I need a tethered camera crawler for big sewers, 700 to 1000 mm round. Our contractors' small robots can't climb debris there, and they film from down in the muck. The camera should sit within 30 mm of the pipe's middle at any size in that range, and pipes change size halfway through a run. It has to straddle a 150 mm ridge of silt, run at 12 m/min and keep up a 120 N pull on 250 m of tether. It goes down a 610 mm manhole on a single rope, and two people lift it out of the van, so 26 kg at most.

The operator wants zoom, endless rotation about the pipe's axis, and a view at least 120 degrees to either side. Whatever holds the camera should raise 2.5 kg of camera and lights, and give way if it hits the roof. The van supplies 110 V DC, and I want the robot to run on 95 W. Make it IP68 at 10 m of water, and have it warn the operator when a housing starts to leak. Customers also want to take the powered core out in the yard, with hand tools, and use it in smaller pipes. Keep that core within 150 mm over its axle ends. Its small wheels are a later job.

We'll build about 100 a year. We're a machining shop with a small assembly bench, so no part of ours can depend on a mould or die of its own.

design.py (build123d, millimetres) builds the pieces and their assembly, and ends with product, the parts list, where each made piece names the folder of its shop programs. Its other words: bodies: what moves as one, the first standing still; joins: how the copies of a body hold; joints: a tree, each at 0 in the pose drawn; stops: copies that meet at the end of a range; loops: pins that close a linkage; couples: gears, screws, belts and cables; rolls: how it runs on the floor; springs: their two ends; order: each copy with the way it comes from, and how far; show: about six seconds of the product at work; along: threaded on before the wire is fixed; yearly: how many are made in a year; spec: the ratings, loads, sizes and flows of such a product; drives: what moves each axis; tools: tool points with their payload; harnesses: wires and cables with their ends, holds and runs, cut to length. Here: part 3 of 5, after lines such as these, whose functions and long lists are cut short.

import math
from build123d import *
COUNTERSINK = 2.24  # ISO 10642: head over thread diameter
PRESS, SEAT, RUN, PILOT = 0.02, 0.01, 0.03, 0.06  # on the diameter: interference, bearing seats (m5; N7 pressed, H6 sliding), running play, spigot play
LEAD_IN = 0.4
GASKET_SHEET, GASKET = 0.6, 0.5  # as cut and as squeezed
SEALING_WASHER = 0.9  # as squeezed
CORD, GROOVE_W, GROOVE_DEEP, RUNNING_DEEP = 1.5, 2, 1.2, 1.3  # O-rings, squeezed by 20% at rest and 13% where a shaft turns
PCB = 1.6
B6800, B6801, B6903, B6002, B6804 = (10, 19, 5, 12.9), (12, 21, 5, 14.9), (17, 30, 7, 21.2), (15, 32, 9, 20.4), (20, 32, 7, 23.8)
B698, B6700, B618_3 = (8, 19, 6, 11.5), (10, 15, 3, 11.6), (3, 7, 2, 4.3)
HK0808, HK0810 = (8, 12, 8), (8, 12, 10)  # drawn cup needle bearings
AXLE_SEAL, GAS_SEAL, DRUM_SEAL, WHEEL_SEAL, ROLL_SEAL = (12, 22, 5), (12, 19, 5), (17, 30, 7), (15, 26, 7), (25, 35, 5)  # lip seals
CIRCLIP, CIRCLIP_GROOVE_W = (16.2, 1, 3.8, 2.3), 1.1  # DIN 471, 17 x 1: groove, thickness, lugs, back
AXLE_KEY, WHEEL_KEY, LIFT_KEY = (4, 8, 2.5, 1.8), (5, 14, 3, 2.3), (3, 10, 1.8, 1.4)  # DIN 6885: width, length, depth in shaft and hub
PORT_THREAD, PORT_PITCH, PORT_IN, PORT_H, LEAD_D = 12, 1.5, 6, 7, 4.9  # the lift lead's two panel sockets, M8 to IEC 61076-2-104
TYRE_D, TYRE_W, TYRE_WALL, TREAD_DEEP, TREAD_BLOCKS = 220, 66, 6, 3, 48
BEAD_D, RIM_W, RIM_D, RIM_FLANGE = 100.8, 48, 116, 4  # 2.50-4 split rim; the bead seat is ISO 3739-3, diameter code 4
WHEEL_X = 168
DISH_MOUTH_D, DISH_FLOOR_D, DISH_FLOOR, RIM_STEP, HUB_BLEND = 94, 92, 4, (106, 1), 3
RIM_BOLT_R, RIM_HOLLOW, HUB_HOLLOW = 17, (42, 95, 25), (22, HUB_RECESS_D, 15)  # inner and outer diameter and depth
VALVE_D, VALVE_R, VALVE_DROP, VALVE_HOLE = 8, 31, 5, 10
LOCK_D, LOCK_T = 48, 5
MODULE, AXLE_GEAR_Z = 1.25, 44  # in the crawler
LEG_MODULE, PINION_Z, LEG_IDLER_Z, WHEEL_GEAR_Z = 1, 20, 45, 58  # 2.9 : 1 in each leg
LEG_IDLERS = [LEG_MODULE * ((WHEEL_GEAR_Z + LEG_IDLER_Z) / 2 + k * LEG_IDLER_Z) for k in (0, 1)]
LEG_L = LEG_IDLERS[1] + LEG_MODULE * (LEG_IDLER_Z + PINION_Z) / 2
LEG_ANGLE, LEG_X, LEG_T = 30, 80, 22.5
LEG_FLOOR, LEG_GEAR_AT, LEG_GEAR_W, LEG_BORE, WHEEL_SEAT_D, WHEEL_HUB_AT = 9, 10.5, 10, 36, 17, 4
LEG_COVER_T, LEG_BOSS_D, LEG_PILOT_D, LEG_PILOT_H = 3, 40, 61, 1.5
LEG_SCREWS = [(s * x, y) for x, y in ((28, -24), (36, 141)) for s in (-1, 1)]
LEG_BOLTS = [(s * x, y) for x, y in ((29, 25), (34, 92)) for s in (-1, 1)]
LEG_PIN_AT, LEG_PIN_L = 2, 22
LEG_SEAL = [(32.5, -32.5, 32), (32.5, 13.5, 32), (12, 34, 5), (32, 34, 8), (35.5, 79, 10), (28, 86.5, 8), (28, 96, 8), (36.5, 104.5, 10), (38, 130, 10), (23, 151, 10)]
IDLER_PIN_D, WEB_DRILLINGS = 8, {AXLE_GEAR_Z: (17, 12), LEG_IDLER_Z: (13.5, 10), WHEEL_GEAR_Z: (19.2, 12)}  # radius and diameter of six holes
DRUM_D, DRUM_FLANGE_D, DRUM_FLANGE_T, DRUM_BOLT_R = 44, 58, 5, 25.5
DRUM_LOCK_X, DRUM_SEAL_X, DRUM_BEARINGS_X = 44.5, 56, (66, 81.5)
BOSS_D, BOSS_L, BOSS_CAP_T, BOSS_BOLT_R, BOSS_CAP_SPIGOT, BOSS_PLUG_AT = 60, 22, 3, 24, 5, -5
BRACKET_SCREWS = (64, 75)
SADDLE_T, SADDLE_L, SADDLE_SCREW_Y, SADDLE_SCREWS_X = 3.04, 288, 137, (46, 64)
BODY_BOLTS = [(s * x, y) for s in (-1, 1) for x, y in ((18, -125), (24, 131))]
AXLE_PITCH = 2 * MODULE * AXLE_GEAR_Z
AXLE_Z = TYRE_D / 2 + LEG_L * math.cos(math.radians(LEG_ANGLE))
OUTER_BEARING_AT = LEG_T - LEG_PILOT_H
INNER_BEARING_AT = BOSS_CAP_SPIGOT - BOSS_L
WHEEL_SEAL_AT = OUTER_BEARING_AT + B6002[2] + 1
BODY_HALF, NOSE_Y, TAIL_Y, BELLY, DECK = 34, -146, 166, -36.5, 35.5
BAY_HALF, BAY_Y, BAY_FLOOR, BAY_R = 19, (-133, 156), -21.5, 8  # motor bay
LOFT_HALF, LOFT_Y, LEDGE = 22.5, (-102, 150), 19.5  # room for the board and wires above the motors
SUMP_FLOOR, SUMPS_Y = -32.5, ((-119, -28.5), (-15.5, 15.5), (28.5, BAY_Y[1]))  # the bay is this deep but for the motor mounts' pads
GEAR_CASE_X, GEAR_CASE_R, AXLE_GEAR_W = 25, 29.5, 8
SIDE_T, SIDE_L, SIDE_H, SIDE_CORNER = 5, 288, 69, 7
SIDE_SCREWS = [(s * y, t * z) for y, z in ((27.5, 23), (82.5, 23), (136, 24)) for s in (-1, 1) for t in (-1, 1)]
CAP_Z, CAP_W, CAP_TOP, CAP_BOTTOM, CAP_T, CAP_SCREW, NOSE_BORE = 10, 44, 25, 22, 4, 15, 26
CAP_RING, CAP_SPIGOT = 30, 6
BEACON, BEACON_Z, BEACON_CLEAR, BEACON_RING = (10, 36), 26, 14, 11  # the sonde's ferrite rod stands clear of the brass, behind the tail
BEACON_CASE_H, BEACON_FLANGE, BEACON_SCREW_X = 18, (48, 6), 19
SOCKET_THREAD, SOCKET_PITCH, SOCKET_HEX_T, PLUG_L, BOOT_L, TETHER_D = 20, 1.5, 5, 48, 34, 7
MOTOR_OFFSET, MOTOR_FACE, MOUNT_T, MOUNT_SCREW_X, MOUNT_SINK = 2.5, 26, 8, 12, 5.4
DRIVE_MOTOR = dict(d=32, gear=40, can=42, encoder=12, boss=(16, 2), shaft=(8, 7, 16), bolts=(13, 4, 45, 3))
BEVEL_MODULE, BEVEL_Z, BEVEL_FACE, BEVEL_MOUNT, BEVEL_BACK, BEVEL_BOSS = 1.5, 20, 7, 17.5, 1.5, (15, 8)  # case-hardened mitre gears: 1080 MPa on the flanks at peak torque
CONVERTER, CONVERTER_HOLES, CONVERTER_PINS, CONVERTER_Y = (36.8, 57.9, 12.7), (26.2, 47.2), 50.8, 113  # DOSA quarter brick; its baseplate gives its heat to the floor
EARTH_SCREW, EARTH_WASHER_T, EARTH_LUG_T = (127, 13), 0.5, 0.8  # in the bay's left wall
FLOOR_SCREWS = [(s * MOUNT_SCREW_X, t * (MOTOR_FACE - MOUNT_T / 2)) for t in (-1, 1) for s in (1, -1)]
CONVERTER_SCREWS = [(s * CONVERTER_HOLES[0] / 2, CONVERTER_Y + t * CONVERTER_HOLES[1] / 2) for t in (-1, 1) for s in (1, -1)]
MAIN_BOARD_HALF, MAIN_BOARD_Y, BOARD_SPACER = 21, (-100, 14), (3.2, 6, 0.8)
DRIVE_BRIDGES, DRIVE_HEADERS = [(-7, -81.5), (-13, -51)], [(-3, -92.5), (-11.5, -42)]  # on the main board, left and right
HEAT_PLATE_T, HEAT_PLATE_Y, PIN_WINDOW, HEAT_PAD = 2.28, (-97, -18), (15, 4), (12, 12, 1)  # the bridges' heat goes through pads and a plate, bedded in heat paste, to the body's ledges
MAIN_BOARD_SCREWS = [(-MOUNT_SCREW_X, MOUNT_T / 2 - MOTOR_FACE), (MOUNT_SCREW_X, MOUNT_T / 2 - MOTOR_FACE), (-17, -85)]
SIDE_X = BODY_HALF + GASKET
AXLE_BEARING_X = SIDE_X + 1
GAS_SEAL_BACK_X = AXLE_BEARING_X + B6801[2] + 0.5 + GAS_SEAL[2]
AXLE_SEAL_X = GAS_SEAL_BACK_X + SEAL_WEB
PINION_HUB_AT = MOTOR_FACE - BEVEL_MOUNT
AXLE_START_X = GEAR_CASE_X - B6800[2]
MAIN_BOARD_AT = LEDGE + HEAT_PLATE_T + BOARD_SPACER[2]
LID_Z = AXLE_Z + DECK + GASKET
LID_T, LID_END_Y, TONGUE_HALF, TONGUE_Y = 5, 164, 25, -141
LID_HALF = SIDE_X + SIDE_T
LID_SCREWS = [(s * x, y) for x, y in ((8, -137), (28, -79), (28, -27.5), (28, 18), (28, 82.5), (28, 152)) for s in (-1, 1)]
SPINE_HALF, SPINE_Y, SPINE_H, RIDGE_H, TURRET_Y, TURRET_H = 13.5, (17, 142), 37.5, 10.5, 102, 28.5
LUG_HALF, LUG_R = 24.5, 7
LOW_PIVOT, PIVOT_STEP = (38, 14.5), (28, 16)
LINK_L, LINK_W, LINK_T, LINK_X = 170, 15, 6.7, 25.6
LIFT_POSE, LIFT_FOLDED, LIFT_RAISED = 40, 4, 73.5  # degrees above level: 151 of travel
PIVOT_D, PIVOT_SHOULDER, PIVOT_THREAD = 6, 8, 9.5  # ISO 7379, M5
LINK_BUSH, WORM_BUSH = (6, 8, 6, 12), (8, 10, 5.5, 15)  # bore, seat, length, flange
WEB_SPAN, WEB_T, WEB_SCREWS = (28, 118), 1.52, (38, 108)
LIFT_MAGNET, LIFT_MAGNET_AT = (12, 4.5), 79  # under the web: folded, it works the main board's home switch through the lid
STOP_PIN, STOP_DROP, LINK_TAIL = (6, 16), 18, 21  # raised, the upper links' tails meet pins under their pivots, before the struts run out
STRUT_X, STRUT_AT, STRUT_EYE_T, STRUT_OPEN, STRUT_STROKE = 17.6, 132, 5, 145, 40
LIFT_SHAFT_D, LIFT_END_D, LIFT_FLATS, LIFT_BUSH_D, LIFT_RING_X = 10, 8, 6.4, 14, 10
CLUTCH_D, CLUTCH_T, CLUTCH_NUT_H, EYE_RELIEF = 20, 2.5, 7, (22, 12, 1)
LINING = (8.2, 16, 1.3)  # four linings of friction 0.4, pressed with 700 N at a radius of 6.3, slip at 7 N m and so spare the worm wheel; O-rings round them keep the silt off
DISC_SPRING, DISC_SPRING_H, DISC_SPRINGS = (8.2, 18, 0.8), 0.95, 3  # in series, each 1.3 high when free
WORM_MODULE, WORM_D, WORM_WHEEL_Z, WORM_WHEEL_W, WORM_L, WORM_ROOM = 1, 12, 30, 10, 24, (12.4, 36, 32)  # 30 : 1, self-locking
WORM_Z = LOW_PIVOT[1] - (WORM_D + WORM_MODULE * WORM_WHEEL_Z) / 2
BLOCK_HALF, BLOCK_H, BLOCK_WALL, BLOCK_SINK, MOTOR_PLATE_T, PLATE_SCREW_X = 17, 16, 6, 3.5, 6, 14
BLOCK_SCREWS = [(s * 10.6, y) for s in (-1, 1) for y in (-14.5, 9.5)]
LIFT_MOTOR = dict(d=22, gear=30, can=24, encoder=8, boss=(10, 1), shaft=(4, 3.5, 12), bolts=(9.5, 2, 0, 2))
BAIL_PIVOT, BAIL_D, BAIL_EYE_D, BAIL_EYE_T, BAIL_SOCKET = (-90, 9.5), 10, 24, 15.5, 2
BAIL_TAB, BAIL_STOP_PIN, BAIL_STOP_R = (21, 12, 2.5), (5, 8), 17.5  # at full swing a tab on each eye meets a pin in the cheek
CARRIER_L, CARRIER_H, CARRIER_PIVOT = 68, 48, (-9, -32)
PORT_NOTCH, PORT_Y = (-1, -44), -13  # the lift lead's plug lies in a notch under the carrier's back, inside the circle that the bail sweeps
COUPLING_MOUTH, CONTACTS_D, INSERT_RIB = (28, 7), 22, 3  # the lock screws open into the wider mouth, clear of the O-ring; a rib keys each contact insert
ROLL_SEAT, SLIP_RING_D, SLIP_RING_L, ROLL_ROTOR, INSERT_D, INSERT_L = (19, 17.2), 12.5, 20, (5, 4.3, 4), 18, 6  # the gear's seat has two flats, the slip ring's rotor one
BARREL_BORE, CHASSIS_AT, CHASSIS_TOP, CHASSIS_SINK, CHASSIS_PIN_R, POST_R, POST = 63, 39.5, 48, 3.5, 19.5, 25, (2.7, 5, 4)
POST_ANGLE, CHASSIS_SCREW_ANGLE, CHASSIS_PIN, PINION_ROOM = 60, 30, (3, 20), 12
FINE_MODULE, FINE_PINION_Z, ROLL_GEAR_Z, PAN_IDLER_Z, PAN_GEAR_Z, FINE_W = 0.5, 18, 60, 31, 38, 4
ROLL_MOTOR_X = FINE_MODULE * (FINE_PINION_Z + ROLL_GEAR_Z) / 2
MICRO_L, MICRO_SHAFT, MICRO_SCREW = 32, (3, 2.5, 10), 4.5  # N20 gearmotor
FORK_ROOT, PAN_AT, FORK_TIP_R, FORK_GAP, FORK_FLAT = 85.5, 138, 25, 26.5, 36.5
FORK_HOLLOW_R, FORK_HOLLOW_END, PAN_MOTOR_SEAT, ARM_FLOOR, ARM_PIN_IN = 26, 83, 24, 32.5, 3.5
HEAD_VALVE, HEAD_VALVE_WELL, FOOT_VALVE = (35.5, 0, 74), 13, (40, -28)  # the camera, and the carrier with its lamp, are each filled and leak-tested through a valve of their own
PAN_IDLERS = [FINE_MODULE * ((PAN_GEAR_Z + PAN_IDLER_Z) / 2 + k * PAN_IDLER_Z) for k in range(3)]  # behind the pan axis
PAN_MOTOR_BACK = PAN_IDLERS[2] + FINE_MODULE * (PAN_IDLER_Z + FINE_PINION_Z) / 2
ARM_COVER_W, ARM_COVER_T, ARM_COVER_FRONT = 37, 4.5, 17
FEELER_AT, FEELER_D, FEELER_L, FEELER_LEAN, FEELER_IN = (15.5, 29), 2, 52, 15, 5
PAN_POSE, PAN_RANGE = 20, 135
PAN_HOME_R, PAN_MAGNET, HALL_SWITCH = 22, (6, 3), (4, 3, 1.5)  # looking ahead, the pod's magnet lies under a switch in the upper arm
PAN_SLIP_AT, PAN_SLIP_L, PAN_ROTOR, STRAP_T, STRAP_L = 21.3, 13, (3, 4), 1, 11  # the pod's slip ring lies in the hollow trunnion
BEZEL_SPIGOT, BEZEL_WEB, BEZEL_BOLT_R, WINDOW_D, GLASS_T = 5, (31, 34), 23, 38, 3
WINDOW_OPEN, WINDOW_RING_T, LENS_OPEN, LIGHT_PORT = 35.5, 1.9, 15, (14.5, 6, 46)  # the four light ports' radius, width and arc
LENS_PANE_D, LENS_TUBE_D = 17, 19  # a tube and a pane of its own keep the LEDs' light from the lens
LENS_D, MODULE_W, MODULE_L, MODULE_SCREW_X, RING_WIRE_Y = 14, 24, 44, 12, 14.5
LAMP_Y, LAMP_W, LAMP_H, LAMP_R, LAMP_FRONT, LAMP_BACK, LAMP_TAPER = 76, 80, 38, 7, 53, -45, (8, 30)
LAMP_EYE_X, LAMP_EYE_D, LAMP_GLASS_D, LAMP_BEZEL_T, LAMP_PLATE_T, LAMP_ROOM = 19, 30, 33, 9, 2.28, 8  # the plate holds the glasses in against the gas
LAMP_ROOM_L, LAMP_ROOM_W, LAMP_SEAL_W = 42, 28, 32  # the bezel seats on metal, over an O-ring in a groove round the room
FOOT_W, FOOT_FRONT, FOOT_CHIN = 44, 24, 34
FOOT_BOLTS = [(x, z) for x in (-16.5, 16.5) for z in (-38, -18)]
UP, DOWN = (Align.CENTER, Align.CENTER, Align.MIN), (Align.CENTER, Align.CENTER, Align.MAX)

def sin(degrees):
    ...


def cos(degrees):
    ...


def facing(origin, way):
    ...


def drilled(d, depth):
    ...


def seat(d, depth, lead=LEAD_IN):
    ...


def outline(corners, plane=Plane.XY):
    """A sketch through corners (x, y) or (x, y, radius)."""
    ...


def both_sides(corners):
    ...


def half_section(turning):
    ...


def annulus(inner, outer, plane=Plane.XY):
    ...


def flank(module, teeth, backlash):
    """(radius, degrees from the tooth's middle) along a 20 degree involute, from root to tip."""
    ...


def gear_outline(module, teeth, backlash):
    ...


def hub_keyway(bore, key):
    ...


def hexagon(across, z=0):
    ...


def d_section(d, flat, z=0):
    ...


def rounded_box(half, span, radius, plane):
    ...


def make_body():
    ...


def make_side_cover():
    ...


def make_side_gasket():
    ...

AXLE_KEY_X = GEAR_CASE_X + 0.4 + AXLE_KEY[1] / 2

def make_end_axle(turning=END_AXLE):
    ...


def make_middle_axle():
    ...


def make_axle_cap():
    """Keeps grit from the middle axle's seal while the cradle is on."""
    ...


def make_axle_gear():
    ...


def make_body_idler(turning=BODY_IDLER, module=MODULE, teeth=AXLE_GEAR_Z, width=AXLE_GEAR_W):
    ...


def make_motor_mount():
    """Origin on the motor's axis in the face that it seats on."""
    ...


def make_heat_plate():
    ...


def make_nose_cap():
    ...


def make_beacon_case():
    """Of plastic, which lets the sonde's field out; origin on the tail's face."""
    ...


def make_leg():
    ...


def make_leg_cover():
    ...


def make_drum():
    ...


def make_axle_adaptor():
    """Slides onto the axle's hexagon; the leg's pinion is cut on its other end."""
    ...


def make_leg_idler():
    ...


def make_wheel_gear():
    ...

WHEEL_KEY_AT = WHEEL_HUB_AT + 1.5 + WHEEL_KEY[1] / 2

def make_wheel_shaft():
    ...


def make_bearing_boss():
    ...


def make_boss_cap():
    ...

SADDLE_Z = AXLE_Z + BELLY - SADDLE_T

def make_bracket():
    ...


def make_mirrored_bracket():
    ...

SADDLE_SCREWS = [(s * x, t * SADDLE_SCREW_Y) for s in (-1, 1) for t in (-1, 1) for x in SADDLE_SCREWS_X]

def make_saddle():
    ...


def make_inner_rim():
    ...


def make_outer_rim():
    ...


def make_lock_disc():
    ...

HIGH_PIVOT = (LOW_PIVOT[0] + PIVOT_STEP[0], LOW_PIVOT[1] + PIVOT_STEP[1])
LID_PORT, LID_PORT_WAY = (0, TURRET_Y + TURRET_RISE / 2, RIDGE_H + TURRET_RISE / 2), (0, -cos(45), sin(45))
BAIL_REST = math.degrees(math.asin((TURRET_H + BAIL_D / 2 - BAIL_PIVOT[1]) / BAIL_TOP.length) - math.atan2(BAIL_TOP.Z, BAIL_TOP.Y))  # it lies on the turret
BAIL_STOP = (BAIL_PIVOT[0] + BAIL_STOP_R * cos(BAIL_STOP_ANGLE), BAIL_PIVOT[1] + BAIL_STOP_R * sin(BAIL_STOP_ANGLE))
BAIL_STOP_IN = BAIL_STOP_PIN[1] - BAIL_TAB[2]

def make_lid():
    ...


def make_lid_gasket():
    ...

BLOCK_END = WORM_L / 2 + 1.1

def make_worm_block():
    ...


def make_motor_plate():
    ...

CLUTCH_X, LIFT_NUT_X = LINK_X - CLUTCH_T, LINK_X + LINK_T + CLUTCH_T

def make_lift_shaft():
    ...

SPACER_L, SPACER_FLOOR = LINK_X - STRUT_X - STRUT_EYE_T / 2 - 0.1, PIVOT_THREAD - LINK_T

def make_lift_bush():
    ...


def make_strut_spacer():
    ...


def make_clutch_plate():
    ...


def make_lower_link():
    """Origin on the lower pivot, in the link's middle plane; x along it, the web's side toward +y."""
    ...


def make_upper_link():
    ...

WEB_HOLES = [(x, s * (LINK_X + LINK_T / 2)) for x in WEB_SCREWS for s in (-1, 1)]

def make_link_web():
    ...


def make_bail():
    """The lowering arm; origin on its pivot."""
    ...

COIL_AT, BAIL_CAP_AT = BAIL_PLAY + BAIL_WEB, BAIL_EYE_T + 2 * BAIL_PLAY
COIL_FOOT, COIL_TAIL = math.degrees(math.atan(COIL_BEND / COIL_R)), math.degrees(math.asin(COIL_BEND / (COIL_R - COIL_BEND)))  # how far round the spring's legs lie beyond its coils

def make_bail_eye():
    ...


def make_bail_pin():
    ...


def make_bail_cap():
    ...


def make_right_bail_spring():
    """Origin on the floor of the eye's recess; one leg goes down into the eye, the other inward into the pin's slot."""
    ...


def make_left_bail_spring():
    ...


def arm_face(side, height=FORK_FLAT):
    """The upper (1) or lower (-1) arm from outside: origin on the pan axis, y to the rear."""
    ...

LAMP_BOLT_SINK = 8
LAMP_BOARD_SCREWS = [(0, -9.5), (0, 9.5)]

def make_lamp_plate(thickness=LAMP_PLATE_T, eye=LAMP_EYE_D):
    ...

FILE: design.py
def make_lamp_bezel():
    """The water presses each glass onto a ledge, and an O-ring seals its rim."""
    with BuildPart() as bezel:
        add(make_lamp_plate(LAMP_BEZEL_T, LAMP_ROOM_W))
        with Locations((0, 0, LAMP_BEZEL_T)), GridLocations(2 * LAMP_EYE_X, 0, 2, 1):
            seat(LAMP_GLASS_D + 2 * GROOVE_DEEP, GROOVE_W, 0.3)
            drilled(LAMP_GLASS_D + 0.2, GLASS_T)
    return bezel.part


# ---- Circuit boards, bare
def make_main_board():
    with BuildPart() as board:
        extrude(rounded_box(MAIN_BOARD_HALF, MAIN_BOARD_Y, 6, Plane.XY), PCB)
        with Locations(*MAIN_BOARD_SCREWS):
            Hole(3.2 / 2)
    return board.part


def make_head_board():
    with BuildPart() as board:
        with BuildSketch():
            Circle(BARREL_BORE / 2 - 0.5)
            Circle(5.5, mode=Mode.SUBTRACT)  # the slip ring's plug passes through
            with Locations((ROLL_MOTOR_X + 9, 0)):
                RectangleRounded(30, 14, 1, mode=Mode.SUBTRACT)
            with PolarLocations(POST_R, 3, POST_ANGLE):
                Circle(2.7 / 2, mode=Mode.SUBTRACT)
        extrude(amount=PCB)
    return board.part


def make_ring_board():
    with BuildPart() as board:
        with BuildSketch():
            Circle((WINDOW_OPEN - 0.5) / 2)
            Circle(LENS_TUBE_D / 2 + 0.2, mode=Mode.SUBTRACT)
            with GridLocations(2 * MODULE_SCREW_X, 0, 2, 1):
                Circle(2.2 / 2, mode=Mode.SUBTRACT)
        extrude(amount=PCB)
    return board.part


def make_lamp_board():
    with BuildPart() as board:
        with BuildSketch():
            SlotCenterToCenter(LAMP_ROOM_L, LAMP_ROOM_W - 1)
            with Locations(*LAMP_BOARD_SCREWS):
                Circle(2.7 / 2, mode=Mode.SUBTRACT)
        extrude(amount=PCB)
    return board.part


# ---- Standard parts
HEX_KEY = {1.6: 1.5, 2: 1.5, 2.5: 2, 3: 2.5, 4: 3, 5: 4}
SMALL_HEX_KEY = {2: 1.3, 3: 2, 4: 2.5, 5: 3, 6: 4}


def make_cap_screw(m, length):  # ISO 4762
    with BuildPart() as screw:
        Cylinder({1.6: 3, 2: 3.8, 2.5: 4.5, 3: 5.5, 4: 7, 5: 8.5}[m] / 2, m, align=UP)
        chamfer(screw.edges().group_by(Axis.Z)[-1], m / 10)
        Cylinder(m / 2, length, align=DOWN)
        extrude(hexagon(HEX_KEY[m], 0.45 * m), m, mode=Mode.SUBTRACT)
    return screw.part


def make_button_screw(m, length):  # ISO 7380
    with BuildPart() as screw:
        with BuildSketch(Plane.XZ):
            with BuildLine():
                Polyline((0.4 * m, 0.55 * m), (0, 0.55 * m), (0, -length), (m / 2, -length), (m / 2, 0), (0.95 * m, 0), (0.95 * m, 0.08 * m))
                RadiusArc((0.4 * m, 0.55 * m), (0.95 * m, 0.08 * m), m)
            make_face()
        revolve(axis=Axis.Z)
        extrude(hexagon(SMALL_HEX_KEY[m], 0.15 * m), m, mode=Mode.SUBTRACT)
    return screw.part


def make_flat_screw(m, length):  # ISO 10642
    with BuildPart() as screw:
        Cone(m / 2, COUNTERSINK * m / 2, (COUNTERSINK - 1) * m / 2, align=DOWN)
        Cylinder(m / 2, length, align=DOWN)
        extrude(hexagon(SMALL_HEX_KEY[m]), -0.45 * m, mode=Mode.SUBTRACT)
    return screw.part


def make_set_screw(m, length):  # ISO 4026
    with BuildPart() as screw:
        Cylinder(m / 2, length, align=DOWN)
        chamfer(screw.edges().group_by(Axis.Z)[0], 0.12 * m)
        extrude(hexagon(m / 2), -m, mode=Mode.SUBTRACT)
    return screw.part

def make_shoulder_screw(length):  # ISO 7379, 6 on M5
    with BuildPart() as screw:
        revolve(half_section(dict(start=-PIVOT_THREAD, outside=[(5, 0), (PIVOT_D - RUN, length), (10, length + 4.5)])), Axis.Z)
        extrude(hexagon(3, length + 2), 3, mode=Mode.SUBTRACT)
    return screw.part


def make_nut(m, across, height):
    with BuildPart() as nut:
        extrude(hexagon(across), height)
        revolve(half_section(dict(start=0, outside=[(1.16 * across, height)], lead=0.08 * across)), Axis.Z, mode=Mode.INTERSECT)
        Hole(m / 2)
    return nut.part


def make_hexagon_screw(m, length, across):  # ISO 4017
    with BuildPart() as screw:
        add(make_nut(m, across, 0.7 * m))
        Cylinder(m / 2, 0.7 * m, align=UP)
        Cylinder(m / 2, length, align=DOWN)
    return screw.part


def make_ring(bore, outside, width):
    with BuildPart() as ring:
        Cylinder(outside / 2, width, align=UP)
        if bore:
            Hole(bore / 2)
    return ring.part


def make_inner_ring(bearing):
    return make_ring(bearing[0], bearing[3], bearing[2])


def make_outer_ring(bearing):
    return make_ring(bearing[3] + 0.5, bearing[1], bearing[2])


def make_needle_cup(bearing):
    bore, outside, width = bearing
    with BuildPart() as cup:
        revolve(half_section(dict(start=0, outside=[(outside, width)], inside=[(bore + 1, 0.5), (outside - 1, width - 0.5), (bore + 1, width)], least=9)), Axis.Z)
    return cup.part


def make_needles(bearing):
    bore, outside, width = bearing
    with BuildPart() as cage:
        extrude(annulus(bore, outside - 1 - RUN, Plane.XY.offset(0.6)), width - 1.2)
    return cage.part


def make_dowel(d, length):  # ISO 2338
    with BuildPart() as pin:
        Cylinder(d / 2, length, align=UP)
        chamfer(pin.edges().filter_by(GeomType.CIRCLE), d / 16)
    return pin.part


def make_key(key):  # DIN 6885 A; it lies along z and stands on x = 0
    with BuildPart() as bar:
        with BuildSketch(Plane.YZ):
            SlotOverall(key[1], key[0], rotation=90)
        extrude(amount=key[0])
    return bar.part


def make_circlip(groove, thick, lug, back):  # DIN 471
    with BuildPart() as ring:
        with BuildSketch():
            with Locations((0, 0.2 * back)):
                Circle(groove / 2 + 0.8 * back)
            Rectangle(10, groove, align=(Align.CENTER, Align.MAX))
            Circle(groove / 2 + lug, mode=Mode.INTERSECT)
            Circle(groove / 2, mode=Mode.SUBTRACT)
            Rectangle(3.3, groove, align=(Align.CENTER, Align.MAX), mode=Mode.SUBTRACT)
            with Locations((-3.3, -groove / 2 - 1.4), (3.3, -groove / 2 - 1.4)):
                Circle(0.85, mode=Mode.SUBTRACT)
        extrude(amount=thick)
    return ring.part


def make_o_ring(bore):
    with BuildPart() as ring:
        Torus((bore + CORD) / 2, CORD / 2)
    return ring.part


def make_spigot_ring(d, deep=GROOVE_DEEP):
    """An O-ring as it sits, stretched, between its groove and a bore of diameter d."""
    return make_o_ring(d - deep - CORD)


def make_cord_ring(middle):
    """An O-ring as it lies in a groove that follows the rim of a sketch."""
    path = middle.wire()
    with BuildPart() as ring:
        with BuildSketch(Plane(origin=path @ 0, z_dir=path % 0)):
            Circle(CORD / 2)
        sweep(path=path)
    return ring.part


def make_lip_seal(seal):  # DIN 3760 A; the lip faces +z
    r, room, width = seal[0] / 2, (seal[1] - seal[0]) / 2, seal[2]
    case = [(0.93, 0), (1, 0.1), (1, 0.9), (0.93, 1), (0.72, 1), (0.72, 0.28)]
    lip = [(0.3, 0.28), (0.36, 0.88), (0.23, 0.95), (0, 0.72), (0.2, 0.28), (0.22, 0)]
    with BuildPart() as ring:
        revolve(outline([(r + a * room, b * width) for a, b in case] + [(r + a * width, b * width) for a, b in lip], Plane.XZ), Axis.Z)
    return ring.part


def make_flanged_bush(bush):
    bore, outside, length, flange = bush
    with BuildPart() as sleeve:
        Cylinder(outside / 2, length - 1, align=DOWN)
        Cylinder(flange / 2, 1, align=UP)
        Hole((bore + RUN) / 2)
    return sleeve.part


def make_disc_spring():  # DIN 2093, as tightened
    bore, outside, thick = DISC_SPRING
    with BuildPart() as disc:
        revolve(outline([(outside / 2, 0), (outside / 2, thick), (bore / 2, DISC_SPRING_H), (bore / 2, DISC_SPRING_H - thick)], Plane.XZ), Axis.Z)
    return disc.part


def make_heat_pad():
    with BuildPart() as pad:
        Box(*HEAT_PAD, align=DOWN)
    return pad.part


def make_lock_nut():  # ISO 7040, M6
    with BuildPart() as nut:
        add(make_nut(6, 10, 5.2))
        with Locations((0, 0, CLUTCH_NUT_H)):
            Cone(4.7, 4, CLUTCH_NUT_H - 5.2, align=DOWN)
        Hole(6 / 2)
    return nut.part


def make_lead_socket():
    with BuildPart() as socket:
        revolve(half_section(dict(start=-PORT_IN, outside=[(PORT_THREAD, 1), (10, PORT_H)])), Axis.Z)
        extrude(hexagon(14), 4)
    return socket.part


def make_stud_magnet():
    with BuildPart() as magnet:
        Cylinder(LIFT_MAGNET[0] / 2, LIFT_MAGNET[1], align=UP)
        Cylinder(3 / 2, 6, align=DOWN)
    return magnet.part


# ---- Bought units
def tyre_section(inset):
    tall = (TYRE_D - BEAD_D) / 2
    with BuildSketch(Plane.XZ) as section:
        with Locations(((TYRE_D + BEAD_D) / 4, 0)):
            RectangleRounded(tall - 2 * inset, TYRE_W - 2 * inset, 26 - inset)
    return section.sketch


def make_tyre():
    band = lambda r, z0, z1: outline([(r, z0), (TYRE_D, z0), (TYRE_D, z1), (r, z1)], Plane.XZ)
    bead = outline([(BEAD_D / 2, -RIM_W / 2), (BEAD_D / 2 + 16, -RIM_W / 2), (BEAD_D / 2 + 16, RIM_W / 2), (BEAD_D / 2, RIM_W / 2)], Plane.XZ)
    flanges = [outline([(0, s * RIM_W / 2), (RIM_D / 2 + 0.5, s * RIM_W / 2), (RIM_D / 2 + 8, s * TYRE_W / 2), (0, s * TYRE_W / 2)], Plane.XZ) for s in (-1, 1)]
    mouth = outline([(0, -11), (BEAD_D / 2 + 18, -11), (BEAD_D / 2 + 18, 11), (0, 11)], Plane.XZ)
    tread = tyre_section(-2) - tyre_section(TREAD_DEEP)
    casing = tyre_section(0) + bead - tyre_section(TYRE_WALL) - mouth - flanges - [tread & band(90, z - 1.25, z + 1.25) for z in (-17, -5, 5, 17)]
    casing -= [outline([(79, s * (TYRE_W / 2 - 0.8)), (81, s * (TYRE_W / 2 - 0.8)), (81, s * TYRE_W), (79, s * TYRE_W)], Plane.XZ) for s in (-1, 1)]  # the ring on each sidewall
    sipes = tyre_section(-2) - tyre_section(TREAD_DEEP - 0.4)
    rows = [(extrude(sipes & band(91, z0, z1), 1.8, both=True), shift) for z0, z1, shift in ((-40, -17, 0), (-17, -5, 0.5), (5, 17, 0), (17, 40, 0.5))]
    with BuildPart() as tyre:
        revolve(casing, Axis.Z)
        for sipe, shift in rows:
            with PolarLocations(0, TREAD_BLOCKS, (shift + 0.25) * 360 / TREAD_BLOCKS):
                add(sipe, mode=Mode.SUBTRACT)
    return tyre.part


def make_inner_tube():
    with BuildPart() as tube:
        revolve(tyre_section(TYRE_WALL + 0.2), Axis.Z)
        with Locations(Pos(VALVE_R, 0, -VALVE_DROP) * Rot(0, 90, 0)):
            Cylinder(VALVE_D / 2 - 0.5, BEAD_D / 2 + 10 - VALVE_R, align=UP)
        with Locations((VALVE_R, 0, -VALVE_DROP - VALVE_D / 2)):
            Cylinder(VALVE_D / 2, 33, align=UP)  # the bent valve with its cap
        revolve(tyre_section(TYRE_WALL + 1.7), Axis.Z, mode=Mode.SUBTRACT)
    return tube.part


def make_gearmotor(motor):
    """Planetary gearhead, brushed motor and encoder; the mounting face lies on z = 0."""
    d, gear, back = motor["d"], motor["gear"], motor["gear"] + motor["can"]
    radius, count, first, screw = motor["bolts"]
    with BuildPart() as case:
        revolve(half_section(dict(start=-back - motor["encoder"], outside=[(d - 3, -back), (d - 0.4, -gear), (d, 0), (motor["boss"][0] - RUN, motor["boss"][1])], lead=0.2)), Axis.Z)
        with PolarLocations(radius, count, first):
            drilled(screw, 2.5 * screw)
        Cylinder(motor["shaft"][0] / 2 + 0.05, 14, mode=Mode.SUBTRACT)
    return case.part


def make_motor_shaft(shaft, plain=2):
    d, flat, length = shaft
    with BuildPart() as rod:
        with Locations((0, 0, plain)):
            Cylinder(d / 2, plain + 7, align=DOWN)
        extrude(d_section(d, flat), length)
    return rod.part


def make_micro_motor():
    with BuildPart() as case:
        Box(12, 10, 9, align=DOWN)
        with BuildSketch(Plane.XY.offset(-9)):
            Circle(5.9)
            Rectangle(12, 10, mode=Mode.INTERSECT)
        extrude(amount=-17)
        with Locations((0, 0, -MICRO_L)):
            Box(12, 10, 6, align=UP)  # encoder
        Cylinder(2, 0.8, align=UP)
        Cylinder(MICRO_SHAFT[0] / 2 + 0.05, 14, mode=Mode.SUBTRACT)
        with GridLocations(2 * MICRO_SCREW, 0, 2, 1):
            drilled(1.6, 2)
    return case.part


def make_mitre_gear():
    """The hub's back lies on z = 0, the cones' apex at BEVEL_MOUNT."""
    pitch, under = BEVEL_MODULE * BEVEL_Z / 2, -1.6 * BEVEL_MODULE
    cone = pitch / sin(45)
    small = 1 - BEVEL_FACE / cone
    at = lambda out, size: ((pitch + out * cos(45)) * size, BEVEL_MOUNT - (pitch - out * sin(45)) * size)
    teeth = BEVEL_Z / cos(45)
    side = [(r * cos(180 / teeth - a) - cone, r * sin(180 / teeth - a)) for r, a in flank(BEVEL_MODULE, teeth, 0.15)]
    side.append((side[-1][0] + 0.4, side[-1][1] + 0.2))
    gap = side + [(out, -across) for out, across in side[::-1]]
    cutter = Solid.make_loft([Wire.make_polygon([(at(out, size)[0], across * size, at(out, size)[1]) for out, across in gap]) for size in (1.05, small - 0.05)], ruled=True)
    with BuildPart() as gear:
        back = [(0, 0), (B698[3] / 2, 0), (B698[3] / 2, BEVEL_BACK), (2 * pitch + BEVEL_BACK - BEVEL_MOUNT, BEVEL_BACK)]
        front = [(BEVEL_BOSS[0] / 2, at(under, small)[1]), (BEVEL_BOSS[0] / 2, BEVEL_BOSS[1]), (0, BEVEL_BOSS[1])]
        revolve(outline([*back, at(BEVEL_MODULE, 1), at(BEVEL_MODULE, small), at(under, small), *front], Plane.XZ), Axis.Z)
        with PolarLocations(0, BEVEL_Z, 90 / BEVEL_Z):
            add(cutter, mode=Mode.SUBTRACT)
        extrude(d_section(*[across + RUN for across in DRIVE_MOTOR["shaft"][:2]]), BEVEL_MOUNT, mode=Mode.SUBTRACT)
    return gear.part


def make_worm():
    lead, pitch = math.pi * WORM_MODULE, WORM_D / 2
    root, over = pitch - 1.25 * WORM_MODULE, pitch + 1.2 * WORM_MODULE
    half = lambda r: lead / 4 + 0.05 + (r - pitch) * math.tan(math.radians(20))
    groove = outline([(root, -half(root)), (over, -half(over)), (over, half(over)), (root, half(root))], Plane.XZ)
    turn = sweep(groove, Helix(lead, lead, pitch), is_frenet=True)
    journal, end = WORM_BUSH[0] - RUN, WORM_L / 2
    with BuildPart() as worm:
        revolve(half_section(dict(start=-end - 5.5, outside=[(journal, -end), (13, 1.5 - end), (9, -7), (WORM_D + 2 * WORM_MODULE, 7), (9, end - 1.5), (13, end), (journal, end + 5)], lead=0.3)), Axis.Z)
        for k in range(-3, 3):
            with Locations((0, 0, k * lead)):
                add(turn, mode=Mode.SUBTRACT)
        extrude(d_section(*LIFT_MOTOR["shaft"][:2], end + 5), -11, mode=Mode.SUBTRACT)
    return worm.part


def make_worm_wheel():
    twist = math.degrees(WORM_WHEEL_W / WORM_D / (WORM_WHEEL_Z / 2))  # the teeth lean at the worm's lead angle
    teeth = gear_outline(WORM_MODULE, WORM_WHEEL_Z, 0.1)
    with BuildPart() as wheel:
        loft([Pos(0, 0, s * WORM_WHEEL_W / 2) * Rot(0, 0, s * twist / 2) * teeth.face() for s in (-1, 1)], ruled=True)
        Cylinder(9, WORM_ROOM[0] - 0.4)
        Hole(LIFT_SHAFT_D / 2)
        chamfer(wheel.edges().filter_by(GeomType.CIRCLE).filter_by(lambda edge: edge.radius < 6), LEAD_IN)
        hub_keyway(LIFT_SHAFT_D, LIFT_KEY)
    return wheel.part


def strut_eye(pin):
    with BuildSketch() as eye:
        Circle(pin / 2 + 3)
        Rectangle(16, 8, align=(Align.MIN, Align.CENTER))
        Circle(pin / 2 + 0.05, mode=Mode.SUBTRACT)
    return eye.sketch


def make_strut_tube():
    with BuildPart() as tube:
        revolve(outline([(15, 0), (15, 7.5, 3), (78, 7.5, 1.5), (78, 3.05), (20, 3.05), (20, 0)]), Axis.X)
        extrude(strut_eye(PIVOT_D), STRUT_EYE_T / 2, both=True)
    return tube.part


def make_strut_rod():
    with BuildPart() as rod:
        revolve(outline([(15, 0), (15, 2.99), (84, 2.99), (84, 0)]), Axis.X)
        extrude(strut_eye(LIFT_SHAFT_D), STRUT_EYE_T / 2, both=True)
    return rod.part


def make_fill_valve():
    with BuildPart() as valve:
        extrude(hexagon(8), 2)
        revolve(outline([(0, -10), (2.5, -10), (2.5, 1), (3.8, 1), (3.8, 5, 1.5), (0, 5)], Plane.XZ), Axis.Z)
    return valve.part


def make_converter():
    with BuildPart() as case:
        Box(*CONVERTER, align=UP)
        fillet(case.edges().filter_by(Axis.Z), 2)
        with GridLocations(*CONVERTER_HOLES, 2, 2):
            Hole(3 / 2)
    return case.part


def make_tether_socket():
    with BuildPart() as socket:
        revolve(half_section(dict(start=-12, outside=[(16, -10), (SOCKET_THREAD, 1), (22, SOCKET_HEX_T + 12)])), Axis.Z)
        extrude(hexagon(27), SOCKET_HEX_T)
    return socket.part


def make_tether_plug():
    with BuildPart() as plug:
        revolve(half_section(dict(start=0, outside=[(29, 20), (24, PLUG_L)], lead=1)), Axis.Z)
        Cylinder(22 / 2, 12.5, align=UP, mode=Mode.SUBTRACT)
        with PolarLocations(16, 12):
            Cylinder(2.5, 20, align=UP, mode=Mode.SUBTRACT)  # grip
    return plug.part


def make_tether_boot():
    with BuildPart() as boot:
        Cone(10, TETHER_D / 2 + 1.5, BOOT_L, align=UP)
    return boot.part


def make_slip_ring(bore, length, rotor):
    with BuildPart() as case:
        Cylinder((bore - PILOT) / 2, length, align=DOWN)
        drilled(rotor + 0.1, 8)
    return case.part


def make_slip_ring_rotor():
    d, flat, length = ROLL_ROTOR
    with BuildPart() as rotor:
        Cylinder(d / 2, 8, align=DOWN)
        extrude(d_section(d, flat), length)
    return rotor.part


def make_contact_insert(bore):
    with BuildPart() as insert:
        Cylinder((bore - PILOT) / 2, INSERT_L, align=UP)
        with Locations((0, -bore / 2)):
            Cylinder((INSERT_RIB - PILOT) / 2, INSERT_L, align=UP)
    return insert.part


def make_hall_switch():
    with BuildPart() as case:
        Box(*HALL_SWITCH, align=UP)
    return case.part


def make_camera_module():
    with BuildPart() as module:
        with BuildSketch():
            RectangleRounded(2 * MODULE_SCREW_X + 4, MODULE_W, 6)
        extrude(amount=-MODULE_L)
        Cylinder(LENS_D / 2, 7.8, align=UP)
        with Locations((0, 0, 7.8)):
            Cone(3, LENS_D / 2 - 1, 1.5, align=DOWN, mode=Mode.SUBTRACT)
        with GridLocations(2 * MODULE_SCREW_X, 0, 2, 1):
            drilled(2, 5)
    return module.part


def make_feeler():
    """The thin whisker on the head: a close-wound spring, which gives way to a knock."""
    with BuildPart() as rod:
        with BuildLine(Plane.YZ):
            stem = Line((0, -FEELER_IN), (0, ARM_COVER_T + 1))
            bend = JernArc(stem @ 1, stem % 1, 6, FEELER_LEAN)
            Line(bend @ 1, bend @ 1 + (bend % 1) * FEELER_L)
        with BuildSketch(Plane.XY.offset(-FEELER_IN)):
            Circle(FEELER_D / 2)
        sweep()
    return rod.part


def make_reflector():
    high, r = LAMP_ROOM - PCB + LAMP_BEZEL_T - GLASS_T, LAMP_ROOM_W / 2 - 0.1
    with BuildPart() as cup:
        revolve(outline([(8, 0), (9, 0), (r, high - 1), (r, high), (r - 1, high)], Plane.XZ), Axis.Z)
    return cup.part


# ---- Where things stand. Lists run left side first; the right side is the left one turned half round.
def placed(piece, frames, z=0, turn=0, over=False):
    return [frame * Pos(0, 0, z) * Rot(0, 0, turn) * Rot(180 * over, 0, 0) * piece for frame in frames]


def spots(frames, points):
    return [frame * Pos(*point) for frame in frames for point in points]


def circle_of(frames, radius, count=4, first=45):
    return spots(frames, [(radius * cos(a := first + 360 * k / count), radius * sin(a)) for k in range(count)])


def frame_at(origin, x_dir, z_dir):
    return Location(Plane(origin=origin, x_dir=x_dir, z_dir=z_dir))


def in_mesh(phase, teeth, toward, other):
    """Where a tooth of the next gear points, if one of this gear's points at phase."""
    return toward + 180 + (180 + (toward - phase) * teeth) / other


def train(phase, toward, teeth):
    phases = [phase]
    for a, b in zip(teeth, teeth[1:]):
        phases.append(in_mesh(phases[-1], a, toward, b))
    return phases


HANDS = (1, -1)
CRAWLER = Pos(0, 0, AXLE_Z)
SIDES = [frame_at((0, 0, AXLE_Z), (0, s, 0), (s, 0, 0)) for s in HANDS]
AXLES = spots(SIDES, [(k * AXLE_PITCH, 0) for k in (-1, 0, 1)])
END_AXLES = spots(SIDES, [(k * AXLE_PITCH, 0) for k in (-1, 1)])
IDLERS = spots(SIDES, [(k * AXLE_PITCH / 2, 0) for k in (-1, 1)])
MOTORS = [frame_at((s * MOTOR_OFFSET, -s * MOTOR_FACE, AXLE_Z), (-s, 0, 0), (0, s, 0)) for s in HANDS]
MOUNT_SCREWS = [CRAWLER * facing((x, y, BELLY + MOUNT_SINK), (0, 0, -1)) for x, y in FLOOR_SCREWS]
CONVERTER_AT = CRAWLER * Pos(0, CONVERTER_Y, SUMP_FLOOR)
UNDER_CONVERTER = [CRAWLER * facing((x, y, BELLY), (0, 0, -1)) for x, y in CONVERTER_SCREWS]
EARTH = CRAWLER * frame_at((BAY_HALF, *EARTH_SCREW), (0, 1, 0), (-1, 0, 0))
NOSE = frame_at((0, NOSE_Y, AXLE_Z + CAP_Z), (1, 0, 0), (0, -1, 0))
TAIL = frame_at((0, TAIL_Y, AXLE_Z), (-1, 0, 0), (0, 1, 0))
BEACON_AT = TAIL * Pos(0, BEACON_Z)

LEANS = (-1, 1, -1, 1)  # left front, left rear, right rear, right front
LEGS = [axle * Rot(0, 0, lean * LEG_ANGLE) * Pos(0, -LEG_L, LEG_X) for axle, lean in zip(END_AXLES, LEANS)]
DRUMS = [leg * Pos(0, LEG_L, -LEG_X) * Rot(0, 0, 90 - 90 * lean) for leg, lean in zip(LEGS, LEANS)]  # lock screws toward the ends
BOSSES = [leg * Rot(0, 0, 90 - 90 * lean) for leg, lean in zip(LEGS, LEANS)]  # and grease plugs
LEG_PHASES = [train(-lean * LEG_ANGLE, -90, (PINION_Z, LEG_IDLER_Z, LEG_IDLER_Z, WHEEL_GEAR_Z)) for lean in LEANS]
LEG_IDLER_PLACES = [leg * Pos(0, y) * Rot(0, 0, phases[2 - k]) for leg, phases in zip(LEGS, LEG_PHASES) for k, y in enumerate(LEG_IDLERS)]
VALVES_AT, TOOTH = (60, 300, 230, 205), 360 / WHEEL_GEAR_Z
WHEEL_SHAFTS = [leg * Rot(0, 0, p[3] + TOOTH * round((valve + p[0] - p[3]) / TOOTH)) for leg, p, valve in zip(LEGS, LEG_PHASES, VALVES_AT)]
WHEELS = spots(WHEEL_SHAFTS, [(0, 0, WHEEL_X - LEG_X)])

LID = Pos(0, 0, LID_Z)
ALONG_LINK = Vector(0, -cos(LIFT_POSE), sin(LIFT_POSE))
LOW_FOOT, HIGH_FOOT = (Vector(0, y, LID_Z + z) for y, z in (LOW_PIVOT, HIGH_PIVOT))
LOW_TOP, HIGH_TOP, STRUT_TOP = LOW_FOOT + ALONG_LINK * LINK_L, HIGH_FOOT + ALONG_LINK * LINK_L, HIGH_FOOT + ALONG_LINK * STRUT_AT
ALONG_STRUT = (STRUT_TOP - LOW_FOOT).normalized()


def outward(point, along=ALONG_LINK):
    return [frame_at(point, along, (s, 0, 0)) for s in HANDS]


def links_at(point):
    return spots(outward(point)[:1], [(0, 0, s * (LINK_X + LINK_T / 2)) for s in HANDS])


KEY_UP = 90 + 90 / WORM_WHEEL_Z
SHAFT_ENDS = outward(LOW_FOOT, (0, cos(KEY_UP), sin(KEY_UP)))
DISC_SPRING_PLACES = [end * Pos(0, 0, CLUTCH_X - (k + k % 2) * DISC_SPRING_H) * Rot(180 * (1 - k % 2), 0, 0) for end in SHAFT_ENDS for k in reversed(range(DISC_SPRINGS))]
LININGS = spots(SHAFT_ENDS, [(0, 0, LINK_X), (0, 0, LINK_X + LINK_T - LINING[2])])
PIVOTS = outward(HIGH_FOOT) + outward(LOW_TOP) + outward(HIGH_TOP)
WEB = outward(LOW_FOOT)[0] * Pos(0, LINK_W / 2) * Rot(-90, 0, 0)
WORM = frame_at((0, LOW_PIVOT[0], LID_Z + WORM_Z), (-1, 0, 0), (0, 1, 0))
LIFT_DRIVE = WORM * Pos(0, 0, BLOCK_END + MOTOR_PLATE_T) * Rot(180, 0, 0)
BAIL_AT = Vector(0, BAIL_PIVOT[0], LID_Z + BAIL_PIVOT[1])
BAIL_EYES = spots(outward(BAIL_AT, (0, cos(BAIL_REST), sin(BAIL_REST))), [(0, 0, LID_HALF)])
BAIL_SPRINGS = [eye * Pos(0, 0, COIL_AT) * Rot(0, 0, -s * COIL_FOOT) for eye, s in zip(BAIL_EYES, HANDS)]
BAIL_PINS = [eye * Rot(0, 0, -s * (COIL_FOOT + COIL_TAIL)) for eye, s in zip(BAIL_EYES, HANDS)]

HEAD = frame_at(LOW_TOP + (0, CARRIER_PIVOT[1], -CARRIER_PIVOT[0]), (1, 0, 0), (0, -1, 0))
PORTS = [LID * frame_at(LID_PORT, (1, 0, 0), LID_PORT_WAY), HEAD * Pos(0, PORT_Y, PORT_NOTCH[1]) * Rot(180, 0, 0)]
FILL_VALVES = [NOSE * Pos(0, 0, CAP_T), *[HEAD * facing(at, (1, 0, 0)) for at in (HEAD_VALVE, (FOOT_W / 2, *FOOT_VALVE))]]
POSTS = circle_of([HEAD], POST_R, 3, POST_ANGLE)
ARMS = [HEAD * Location(arm_face(s, 0)) for s in HANDS]  # upper, lower
HEAD_MOTORS = [HEAD * Pos(ROLL_MOTOR_X, 0, CHASSIS_TOP) * Rot(180, 0, 90), ARMS[1] * Pos(0, PAN_MOTOR_BACK, PAN_MOTOR_SEAT)]  # roll, pan
TRUNNIONS = [arm * Rot(0, 0, s * PAN_POSE) for arm, s in zip(ARMS, HANDS)]
PAN_PHASES = train(-PAN_POSE, 90, (PAN_GEAR_Z, *[PAN_IDLER_Z] * 3, FINE_PINION_Z))
HEAD_SHAFTS = [HEAD_MOTORS[0] * Rot(0, 0, 180 / FINE_PINION_Z - 90), HEAD_MOTORS[1] * Rot(0, 0, PAN_PHASES[4])]
PAN_IDLER_PLACES = [ARMS[1] * Pos(0, back) * Rot(0, 0, phase) for back, phase in zip(PAN_IDLERS, PAN_PHASES[1:])]
POD_AT = HEAD * Pos(0, 0, PAN_AT) * Rot(0, PAN_POSE, 0)
LAMP = HEAD * Pos(0, LAMP_Y)
LAMP_BOLTS = [LAMP * facing((x, LAMP_H / 2 - LAMP_BOLT_SINK, z), (0, 1, 0)) for x, z in FOOT_BOLTS]
LAMP_EYES = spots([LAMP], [(s * LAMP_EYE_X, 0) for s in HANDS])
LAMP_FLOOR, PAN_SLIP_END = LAMP_FRONT - LAMP_ROOM, PAN_SLIP_AT + PAN_SLIP_L

if __name__ == "__main__":
    assembly = Compound(children=[
        CRAWLER * make_body(),  # Body-1
        *placed(make_outer_ring(B6800), AXLES, AXLE_START_X),  # Wall bearing outer ring
        *placed(make_inner_ring(B6800), AXLES, AXLE_START_X),  # Wall bearing inner ring
        *placed(make_end_axle(), END_AXLES),  # End axle
        *placed(make_middle_axle(), SIDES),  # Middle axle
        *placed(make_key(AXLE_KEY), spots(AXLES, [(B6801[0] / 2 - AXLE_KEY[2], 0)]), AXLE_KEY_X),  # Axle key
        *placed(make_axle_gear(), AXLES, GEAR_CASE_X + 0.5),  # Axle gear
        *placed(make_dowel(IDLER_PIN_D, 18), IDLERS, BAY_HALF + 0.2),  # Body idler pin
        *placed(make_body_idler(), IDLERS, GEAR_CASE_X + 0.5, 180 / AXLE_GEAR_Z),  # Body idler
        *placed(make_needle_cup(HK0808), IDLERS, GEAR_CASE_X + 0.5),  # Body idler cup
        *placed(make_needles(HK0808), IDLERS, GEAR_CASE_X + 0.5),  # Body idler needles
        *placed(make_mitre_gear(), [*(side * Pos(0, 0, AXLE_START_X) * Rot(180, 0, 0) for side in SIDES), *spots(MOTORS, [(0, 0, PINION_HUB_AT)])]),  # Mitre gear
        *placed(make_gearmotor(DRIVE_MOTOR), MOTORS),  # Drive motor
        *placed(make_motor_shaft(DRIVE_MOTOR["shaft"], PINION_HUB_AT), MOTORS),  # Drive motor shaft
        *placed(make_motor_mount(), MOTORS),  # Motor mount
        *placed(make_outer_ring(B698), MOTORS, PINION_HUB_AT - B698[2]),  # Pinion bearing outer ring
        *placed(make_inner_ring(B698), MOTORS, PINION_HUB_AT - B698[2]),  # Pinion bearing inner ring
        *placed(make_button_screw(3, 14), circle_of(MOTORS, *DRIVE_MOTOR["bolts"][:3]), MOUNT_T),  # Drive motor screw
        CONVERTER_AT * make_converter(),  # Converter-1
        *placed(make_ring(3, 5.7, 1.1), UNDER_CONVERTER, -0.1),  # Converter sealing washer
        *placed(make_button_screw(3, 12), UNDER_CONVERTER, SEALING_WASHER),  # Converter screw
        *placed(make_ring(4, 7, 1.1), MOUNT_SCREWS + LAMP_BOLTS, -0.1),  # Sealing washer
        *placed(make_cap_screw(4, 16), MOUNT_SCREWS, SEALING_WASHER),  # Mount screw
        *placed(make_side_gasket(), SIDES, BODY_HALF),  # Side gasket
        *placed(make_side_cover(), SIDES, SIDE_X),  # Side cover
        *placed(make_outer_ring(B6801), AXLES, AXLE_BEARING_X),  # Axle bearing outer ring
        *placed(make_inner_ring(B6801), AXLES, AXLE_BEARING_X),  # Axle bearing inner ring
        *placed(make_lip_seal(AXLE_SEAL), AXLES, AXLE_SEAL_X),  # Axle seal
        *placed(make_lip_seal(GAS_SEAL), AXLES, GAS_SEAL_BACK_X, over=True),  # Gas seal
        *placed(make_flat_screw(3, 10), spots(SIDES, SIDE_SCREWS), SIDE_X + SIDE_T),  # Side cover screw
        *placed(make_axle_cap(), SIDES),  # Axle cap
        *placed(make_o_ring(CAP_RING), [NOSE], -GROOVE_DEEP / 2),  # Nose O-ring
        NOSE * make_nose_cap(),  # Nose cap-1
        *placed(make_fill_valve(), FILL_VALVES),  # Fill valve
        *placed(make_button_screw(3, 10), circle_of([NOSE], CAP_SCREW / cos(45)), CAP_T),  # Nose cap screw
        TAIL * make_tether_socket(),  # Tether socket-1
        *placed(make_o_ring(BEACON_RING), [BEACON_AT], -GROOVE_DEEP / 2),  # Beacon O-ring
        BEACON_AT * make_beacon_case(),  # Beacon case-1
        *placed(make_ring(0, *BEACON), [BEACON_AT], BEACON_CLEAR),  # Beacon coil
        *placed(make_button_screw(4, 12), circle_of([BEACON_AT], BEACON_SCREW_X, 2, 0), BEACON_FLANGE[1]),  # Beacon screw
        *placed(make_ring(4.3, 8, EARTH_WASHER_T), [EARTH]),  # Earth lock washer
        *placed(make_hexagon_screw(4, 6, 7), [EARTH], EARTH_WASHER_T + EARTH_LUG_T),  # Earth screw
        *placed(make_tether_plug(), [TAIL], SOCKET_HEX_T),  # Tether plug
        *placed(make_tether_boot(), [TAIL], SOCKET_HEX_T + PLUG_L),  # Tether boot
        *placed(make_heat_plate(), [CRAWLER], LEDGE),  # Heat plate
        *placed(make_heat_pad(), spots([CRAWLER], DRIVE_BRIDGES), MAIN_BOARD_AT),  # Heat pad

        *placed(make_ring(*BOARD_SPACER), spots([CRAWLER], MAIN_BOARD_SCREWS), LEDGE + HEAT_PLATE_T),  # Board spacer
        *placed(make_main_board(), [CRAWLER], MAIN_BOARD_AT),  # Main board
        *placed(make_cap_screw(3, 10), spots([CRAWLER], MAIN_BOARD_SCREWS), MAIN_BOARD_AT + PCB),  # Main board screw

        Pos(0, 0, SADDLE_Z) * make_saddle(),  # Saddle-1
        *placed(make_cap_screw(5, 12), spots([Pos()], BODY_BOLTS), SADDLE_Z, over=True),  # Body bolt
        *placed(make_cap_screw(5, 12), spots([Pos()], SADDLE_SCREWS), SADDLE_Z + SADDLE_T),  # Saddle screw
        *placed(make_leg(), LEGS),  # Leg
        *placed(make_bracket(), LEGS[1::2]),  # Bracket
        *placed(make_mirrored_bracket(), LEGS[0::2]),  # Mirrored bracket
        *placed(make_flat_screw(4, 16), spots(LEGS, [(0, y) for y in BRACKET_SCREWS]), LEG_FLOOR),  # Bracket screw
        *placed(make_o_ring(4), spots(LEGS, [(0, y) for y in BRACKET_SCREWS]), -GROOVE_DEEP / 2),  # Bracket O-ring
        *placed(make_drum(), DRUMS),  # Drum
        *placed(make_spigot_ring(LEG_BORE), spots(LEGS, [(0, LEG_L), (0, 0)]), 3),  # Leg O-ring
        *placed(make_cap_screw(3, 10), circle_of(DRUMS, DRUM_BOLT_R), LEG_X - DRUM_FLANGE_T, over=True),  # Drum screw
        *placed(make_set_screw(5, 6), [drum * facing((0, 0, DRUM_LOCK_X), (1, 0, 0)) for drum in DRUMS], (B6903[1] - PILOT) / 2 + 6),  # Drum lock screw
        *placed(make_outer_ring(B6903), spots(DRUMS, [(0, 0, x) for x in DRUM_BEARINGS_X])),  # Drum bearing outer ring
        *placed(make_inner_ring(B6903), spots(DRUMS, [(0, 0, x) for x in DRUM_BEARINGS_X])),  # Drum bearing inner ring
        *placed(make_lip_seal(DRUM_SEAL), DRUMS, DRUM_SEAL_X + DRUM_SEAL[2], over=True),  # Drum seal
        *placed(make_axle_adaptor(), END_AXLES),  # Axle adaptor
        *placed(make_circlip(*CIRCLIP), DRUMS, DRUM_BEARINGS_X[0] - 1.08),  # Adaptor circlip
        *placed(make_dowel(IDLER_PIN_D, LEG_PIN_L), LEG_IDLER_PLACES[0::2] + LEG_IDLER_PLACES[1::2], LEG_PIN_AT),  # Leg idler pin
        *placed(make_leg_idler(), LEG_IDLER_PLACES[0::2] + LEG_IDLER_PLACES[1::2], LEG_GEAR_AT),  # Leg idler
        *placed(make_needle_cup(HK0810), LEG_IDLER_PLACES[0::2] + LEG_IDLER_PLACES[1::2], LEG_GEAR_AT),  # Leg idler cup
        *placed(make_needles(HK0810), LEG_IDLER_PLACES[0::2] + LEG_IDLER_PLACES[1::2], LEG_GEAR_AT),  # Leg idler needles
        *placed(make_wheel_shaft(), WHEEL_SHAFTS),  # Wheel shaft
        *placed(make_key(WHEEL_KEY), spots(WHEEL_SHAFTS, [(WHEEL_SEAT_D / 2 - WHEEL_KEY[2], 0)]), WHEEL_KEY_AT),  # Wheel gear key
        *placed(make_wheel_gear(), WHEEL_SHAFTS),  # Wheel gear
        *placed(make_outer_ring(B6002), spots(LEGS, [(0, 0, INNER_BEARING_AT), (0, 0, OUTER_BEARING_AT)])),  # Wheel bearing outer ring
        *placed(make_inner_ring(B6002), spots(LEGS, [(0, 0, INNER_BEARING_AT), (0, 0, OUTER_BEARING_AT)])),  # Wheel bearing inner ring
        *placed(make_bearing_boss(), BOSSES),  # Bearing boss
        *placed(make_set_screw(5, 6), [boss * facing((0, 0, BOSS_PLUG_AT), (1, 0, 0)) for boss in BOSSES], BOSS_D / 2 - 0.5),  # Grease plug
        *placed(make_spigot_ring(B6002[1]), LEGS, BOSS_CAP_SPIGOT / 2 - BOSS_L),  # Boss O-ring
        *placed(make_boss_cap(), LEGS, -BOSS_L),  # Boss cap
        *placed(make_button_screw(3, 30), circle_of(LEGS, BOSS_BOLT_R), -BOSS_L - BOSS_CAP_T, over=True),  # Boss screw
        *placed(make_cord_ring(outline(both_sides(LEG_SEAL))), LEGS, LEG_T - GROOVE_DEEP / 2),  # Leg cover O-ring
        *placed(make_leg_cover(), LEGS, LEG_T),  # Leg cover
        *placed(make_lip_seal(WHEEL_SEAL), LEGS, WHEEL_SEAL_AT),  # Wheel seal
        *placed(make_button_screw(4, 12), spots(LEGS, LEG_SCREWS), LEG_T + LEG_COVER_T),  # Leg cover screw
        *placed(make_button_screw(4, 30), spots(LEGS, LEG_BOLTS), LEG_T + LEG_COVER_T),  # Leg cover bolt
        *placed(make_nut(4, 7, 3.2), spots(LEGS, LEG_BOLTS), -3.2, 30),  # Leg cover nut
        *placed(make_inner_rim(), WHEELS),  # Inner rim
        *placed(make_outer_rim(), WHEELS),  # Outer rim
        *placed(make_tyre(), WHEELS),  # Tyre
        *placed(make_inner_tube(), WHEELS),  # Inner tube
        *placed(make_flat_screw(5, 16), circle_of(WHEELS, RIM_BOLT_R), DISH_FLOOR),  # Rim screw
        *placed(make_lock_disc(), WHEELS, DISH_FLOOR),  # Lock disc
        *placed(make_flat_screw(6, 40), WHEELS, DISH_FLOOR + LOCK_T),  # Wheel bolt

        *placed(make_lid_gasket(), [LID], -GASKET),  # Lid gasket
        LID * make_lid(),  # Lid-1
        *placed(make_flat_screw(3, 12), spots([LID], LID_SCREWS), LID_T),  # Lid screw
        *placed(make_lead_socket(), PORTS),  # Lead socket
        *placed(make_dowel(*STOP_PIN), outward(HIGH_FOOT - (0, 0, STOP_DROP)), LUG_HALF - STOP_PIN[1] / 2),  # Lift stop pin
        *placed(make_dowel(*BAIL_STOP_PIN), outward(LID.position + (0, *BAIL_STOP)), LID_HALF - BAIL_STOP_IN),  # Bail stop pin
        SHAFT_ENDS[0] * make_lift_shaft(),  # Lift shaft-1
        SHAFT_ENDS[0] * Pos(LIFT_SHAFT_D / 2 - LIFT_KEY[2], 0) * make_key(LIFT_KEY),  # Lift key-1
        SHAFT_ENDS[0] * make_worm_wheel(),  # Worm wheel-1
        *placed(make_spigot_ring(LIFT_SHAFT_D, RUNNING_DEEP), SHAFT_ENDS, LIFT_RING_X),  # Lift O-ring
        *placed(make_lift_bush(), SHAFT_ENDS, SPINE_HALF),  # Lift bush
        WORM * make_worm(),  # Worm-1
        WORM * make_worm_block(),  # Worm block-1
        *placed(make_flanged_bush(WORM_BUSH), [WORM, WORM * Rot(180, 0, 0)], -BLOCK_END),  # Worm bush
        *placed(make_motor_plate(), [WORM], BLOCK_END),  # Motor plate
        LIFT_DRIVE * make_gearmotor(LIFT_MOTOR),  # Lift motor-1
        LIFT_DRIVE * make_motor_shaft(LIFT_MOTOR["shaft"]),  # Lift motor shaft-1
        *placed(make_flat_screw(2, 10), circle_of([LIFT_DRIVE], *LIFT_MOTOR["bolts"][:3]), MOTOR_PLATE_T),  # Lift motor screw
        *placed(make_cap_screw(2.5, 12), circle_of([LIFT_DRIVE], PLATE_SCREW_X, 2, 0), over=True),  # Motor plate screw
        *placed(make_cap_screw(3, 20), spots([LID * Pos(0, LOW_PIVOT[0])], BLOCK_SCREWS), BLOCK_SINK - BLOCK_H, over=True),  # Worm block screw
        *placed(make_strut_rod(), outward(LOW_FOOT, ALONG_STRUT), STRUT_X),  # Gas strut rod
        *placed(make_strut_tube(), outward(STRUT_TOP, -ALONG_STRUT), STRUT_X),  # Gas strut tube
        *placed(make_disc_spring(), DISC_SPRING_PLACES),  # Clutch spring
        *placed(make_ring(*LINING), LININGS),  # Clutch lining
        *placed(make_o_ring(LINING[1]), LININGS, LINING[2] / 2),  # Clutch O-ring
        *placed(make_clutch_plate(), spots(SHAFT_ENDS, [(0, 0, CLUTCH_X), (0, 0, LINK_X + LINK_T)])),  # Clutch plate
        *placed(make_lock_nut(), SHAFT_ENDS, LIFT_NUT_X),  # Clutch nut
        *placed(make_lower_link(), links_at(LOW_FOOT)),  # Lower link
        *placed(make_upper_link(), links_at(HIGH_FOOT)),  # Upper link
        WEB * make_link_web(),  # Link web-1
        *placed(make_button_screw(3, 8), spots([WEB], WEB_HOLES), WEB_T),  # Web screw
        *placed(make_stud_magnet(), spots([WEB], [(LIFT_MAGNET_AT, 0)]), WEB_T),  # Lift magnet
        *placed(make_nut(3, 5.5, 2.4), spots([WEB], [(LIFT_MAGNET_AT, 0)]), -2.4),  # Magnet nut
        *placed(make_flanged_bush(LINK_BUSH), PIVOTS, LINK_X, over=True),  # Link bush
        *placed(make_shoulder_screw(PIVOT_SHOULDER), PIVOTS, LUG_HALF),  # Pivot screw
        *placed(make_strut_spacer(), outward(STRUT_TOP), LINK_X, over=True),  # Strut spacer
        *placed(make_shoulder_screw(PIVOT_SHOULDER), outward(STRUT_TOP), LINK_X - SPACER_FLOOR, over=True),  # Strut screw
        Pos(BAIL_AT) * Rot(BAIL_REST, 0, 0) * make_bail(),  # Bail-1
        *placed(make_bail_eye(), BAIL_EYES),  # Bail eye
        *placed(make_bail_pin(), BAIL_PINS),  # Bail pin
        BAIL_SPRINGS[0] * make_left_bail_spring(),  # Left bail spring-1
        BAIL_SPRINGS[1] * make_right_bail_spring(),  # Right bail spring-1
        *placed(make_bail_cap(), BAIL_EYES),  # Bail cap
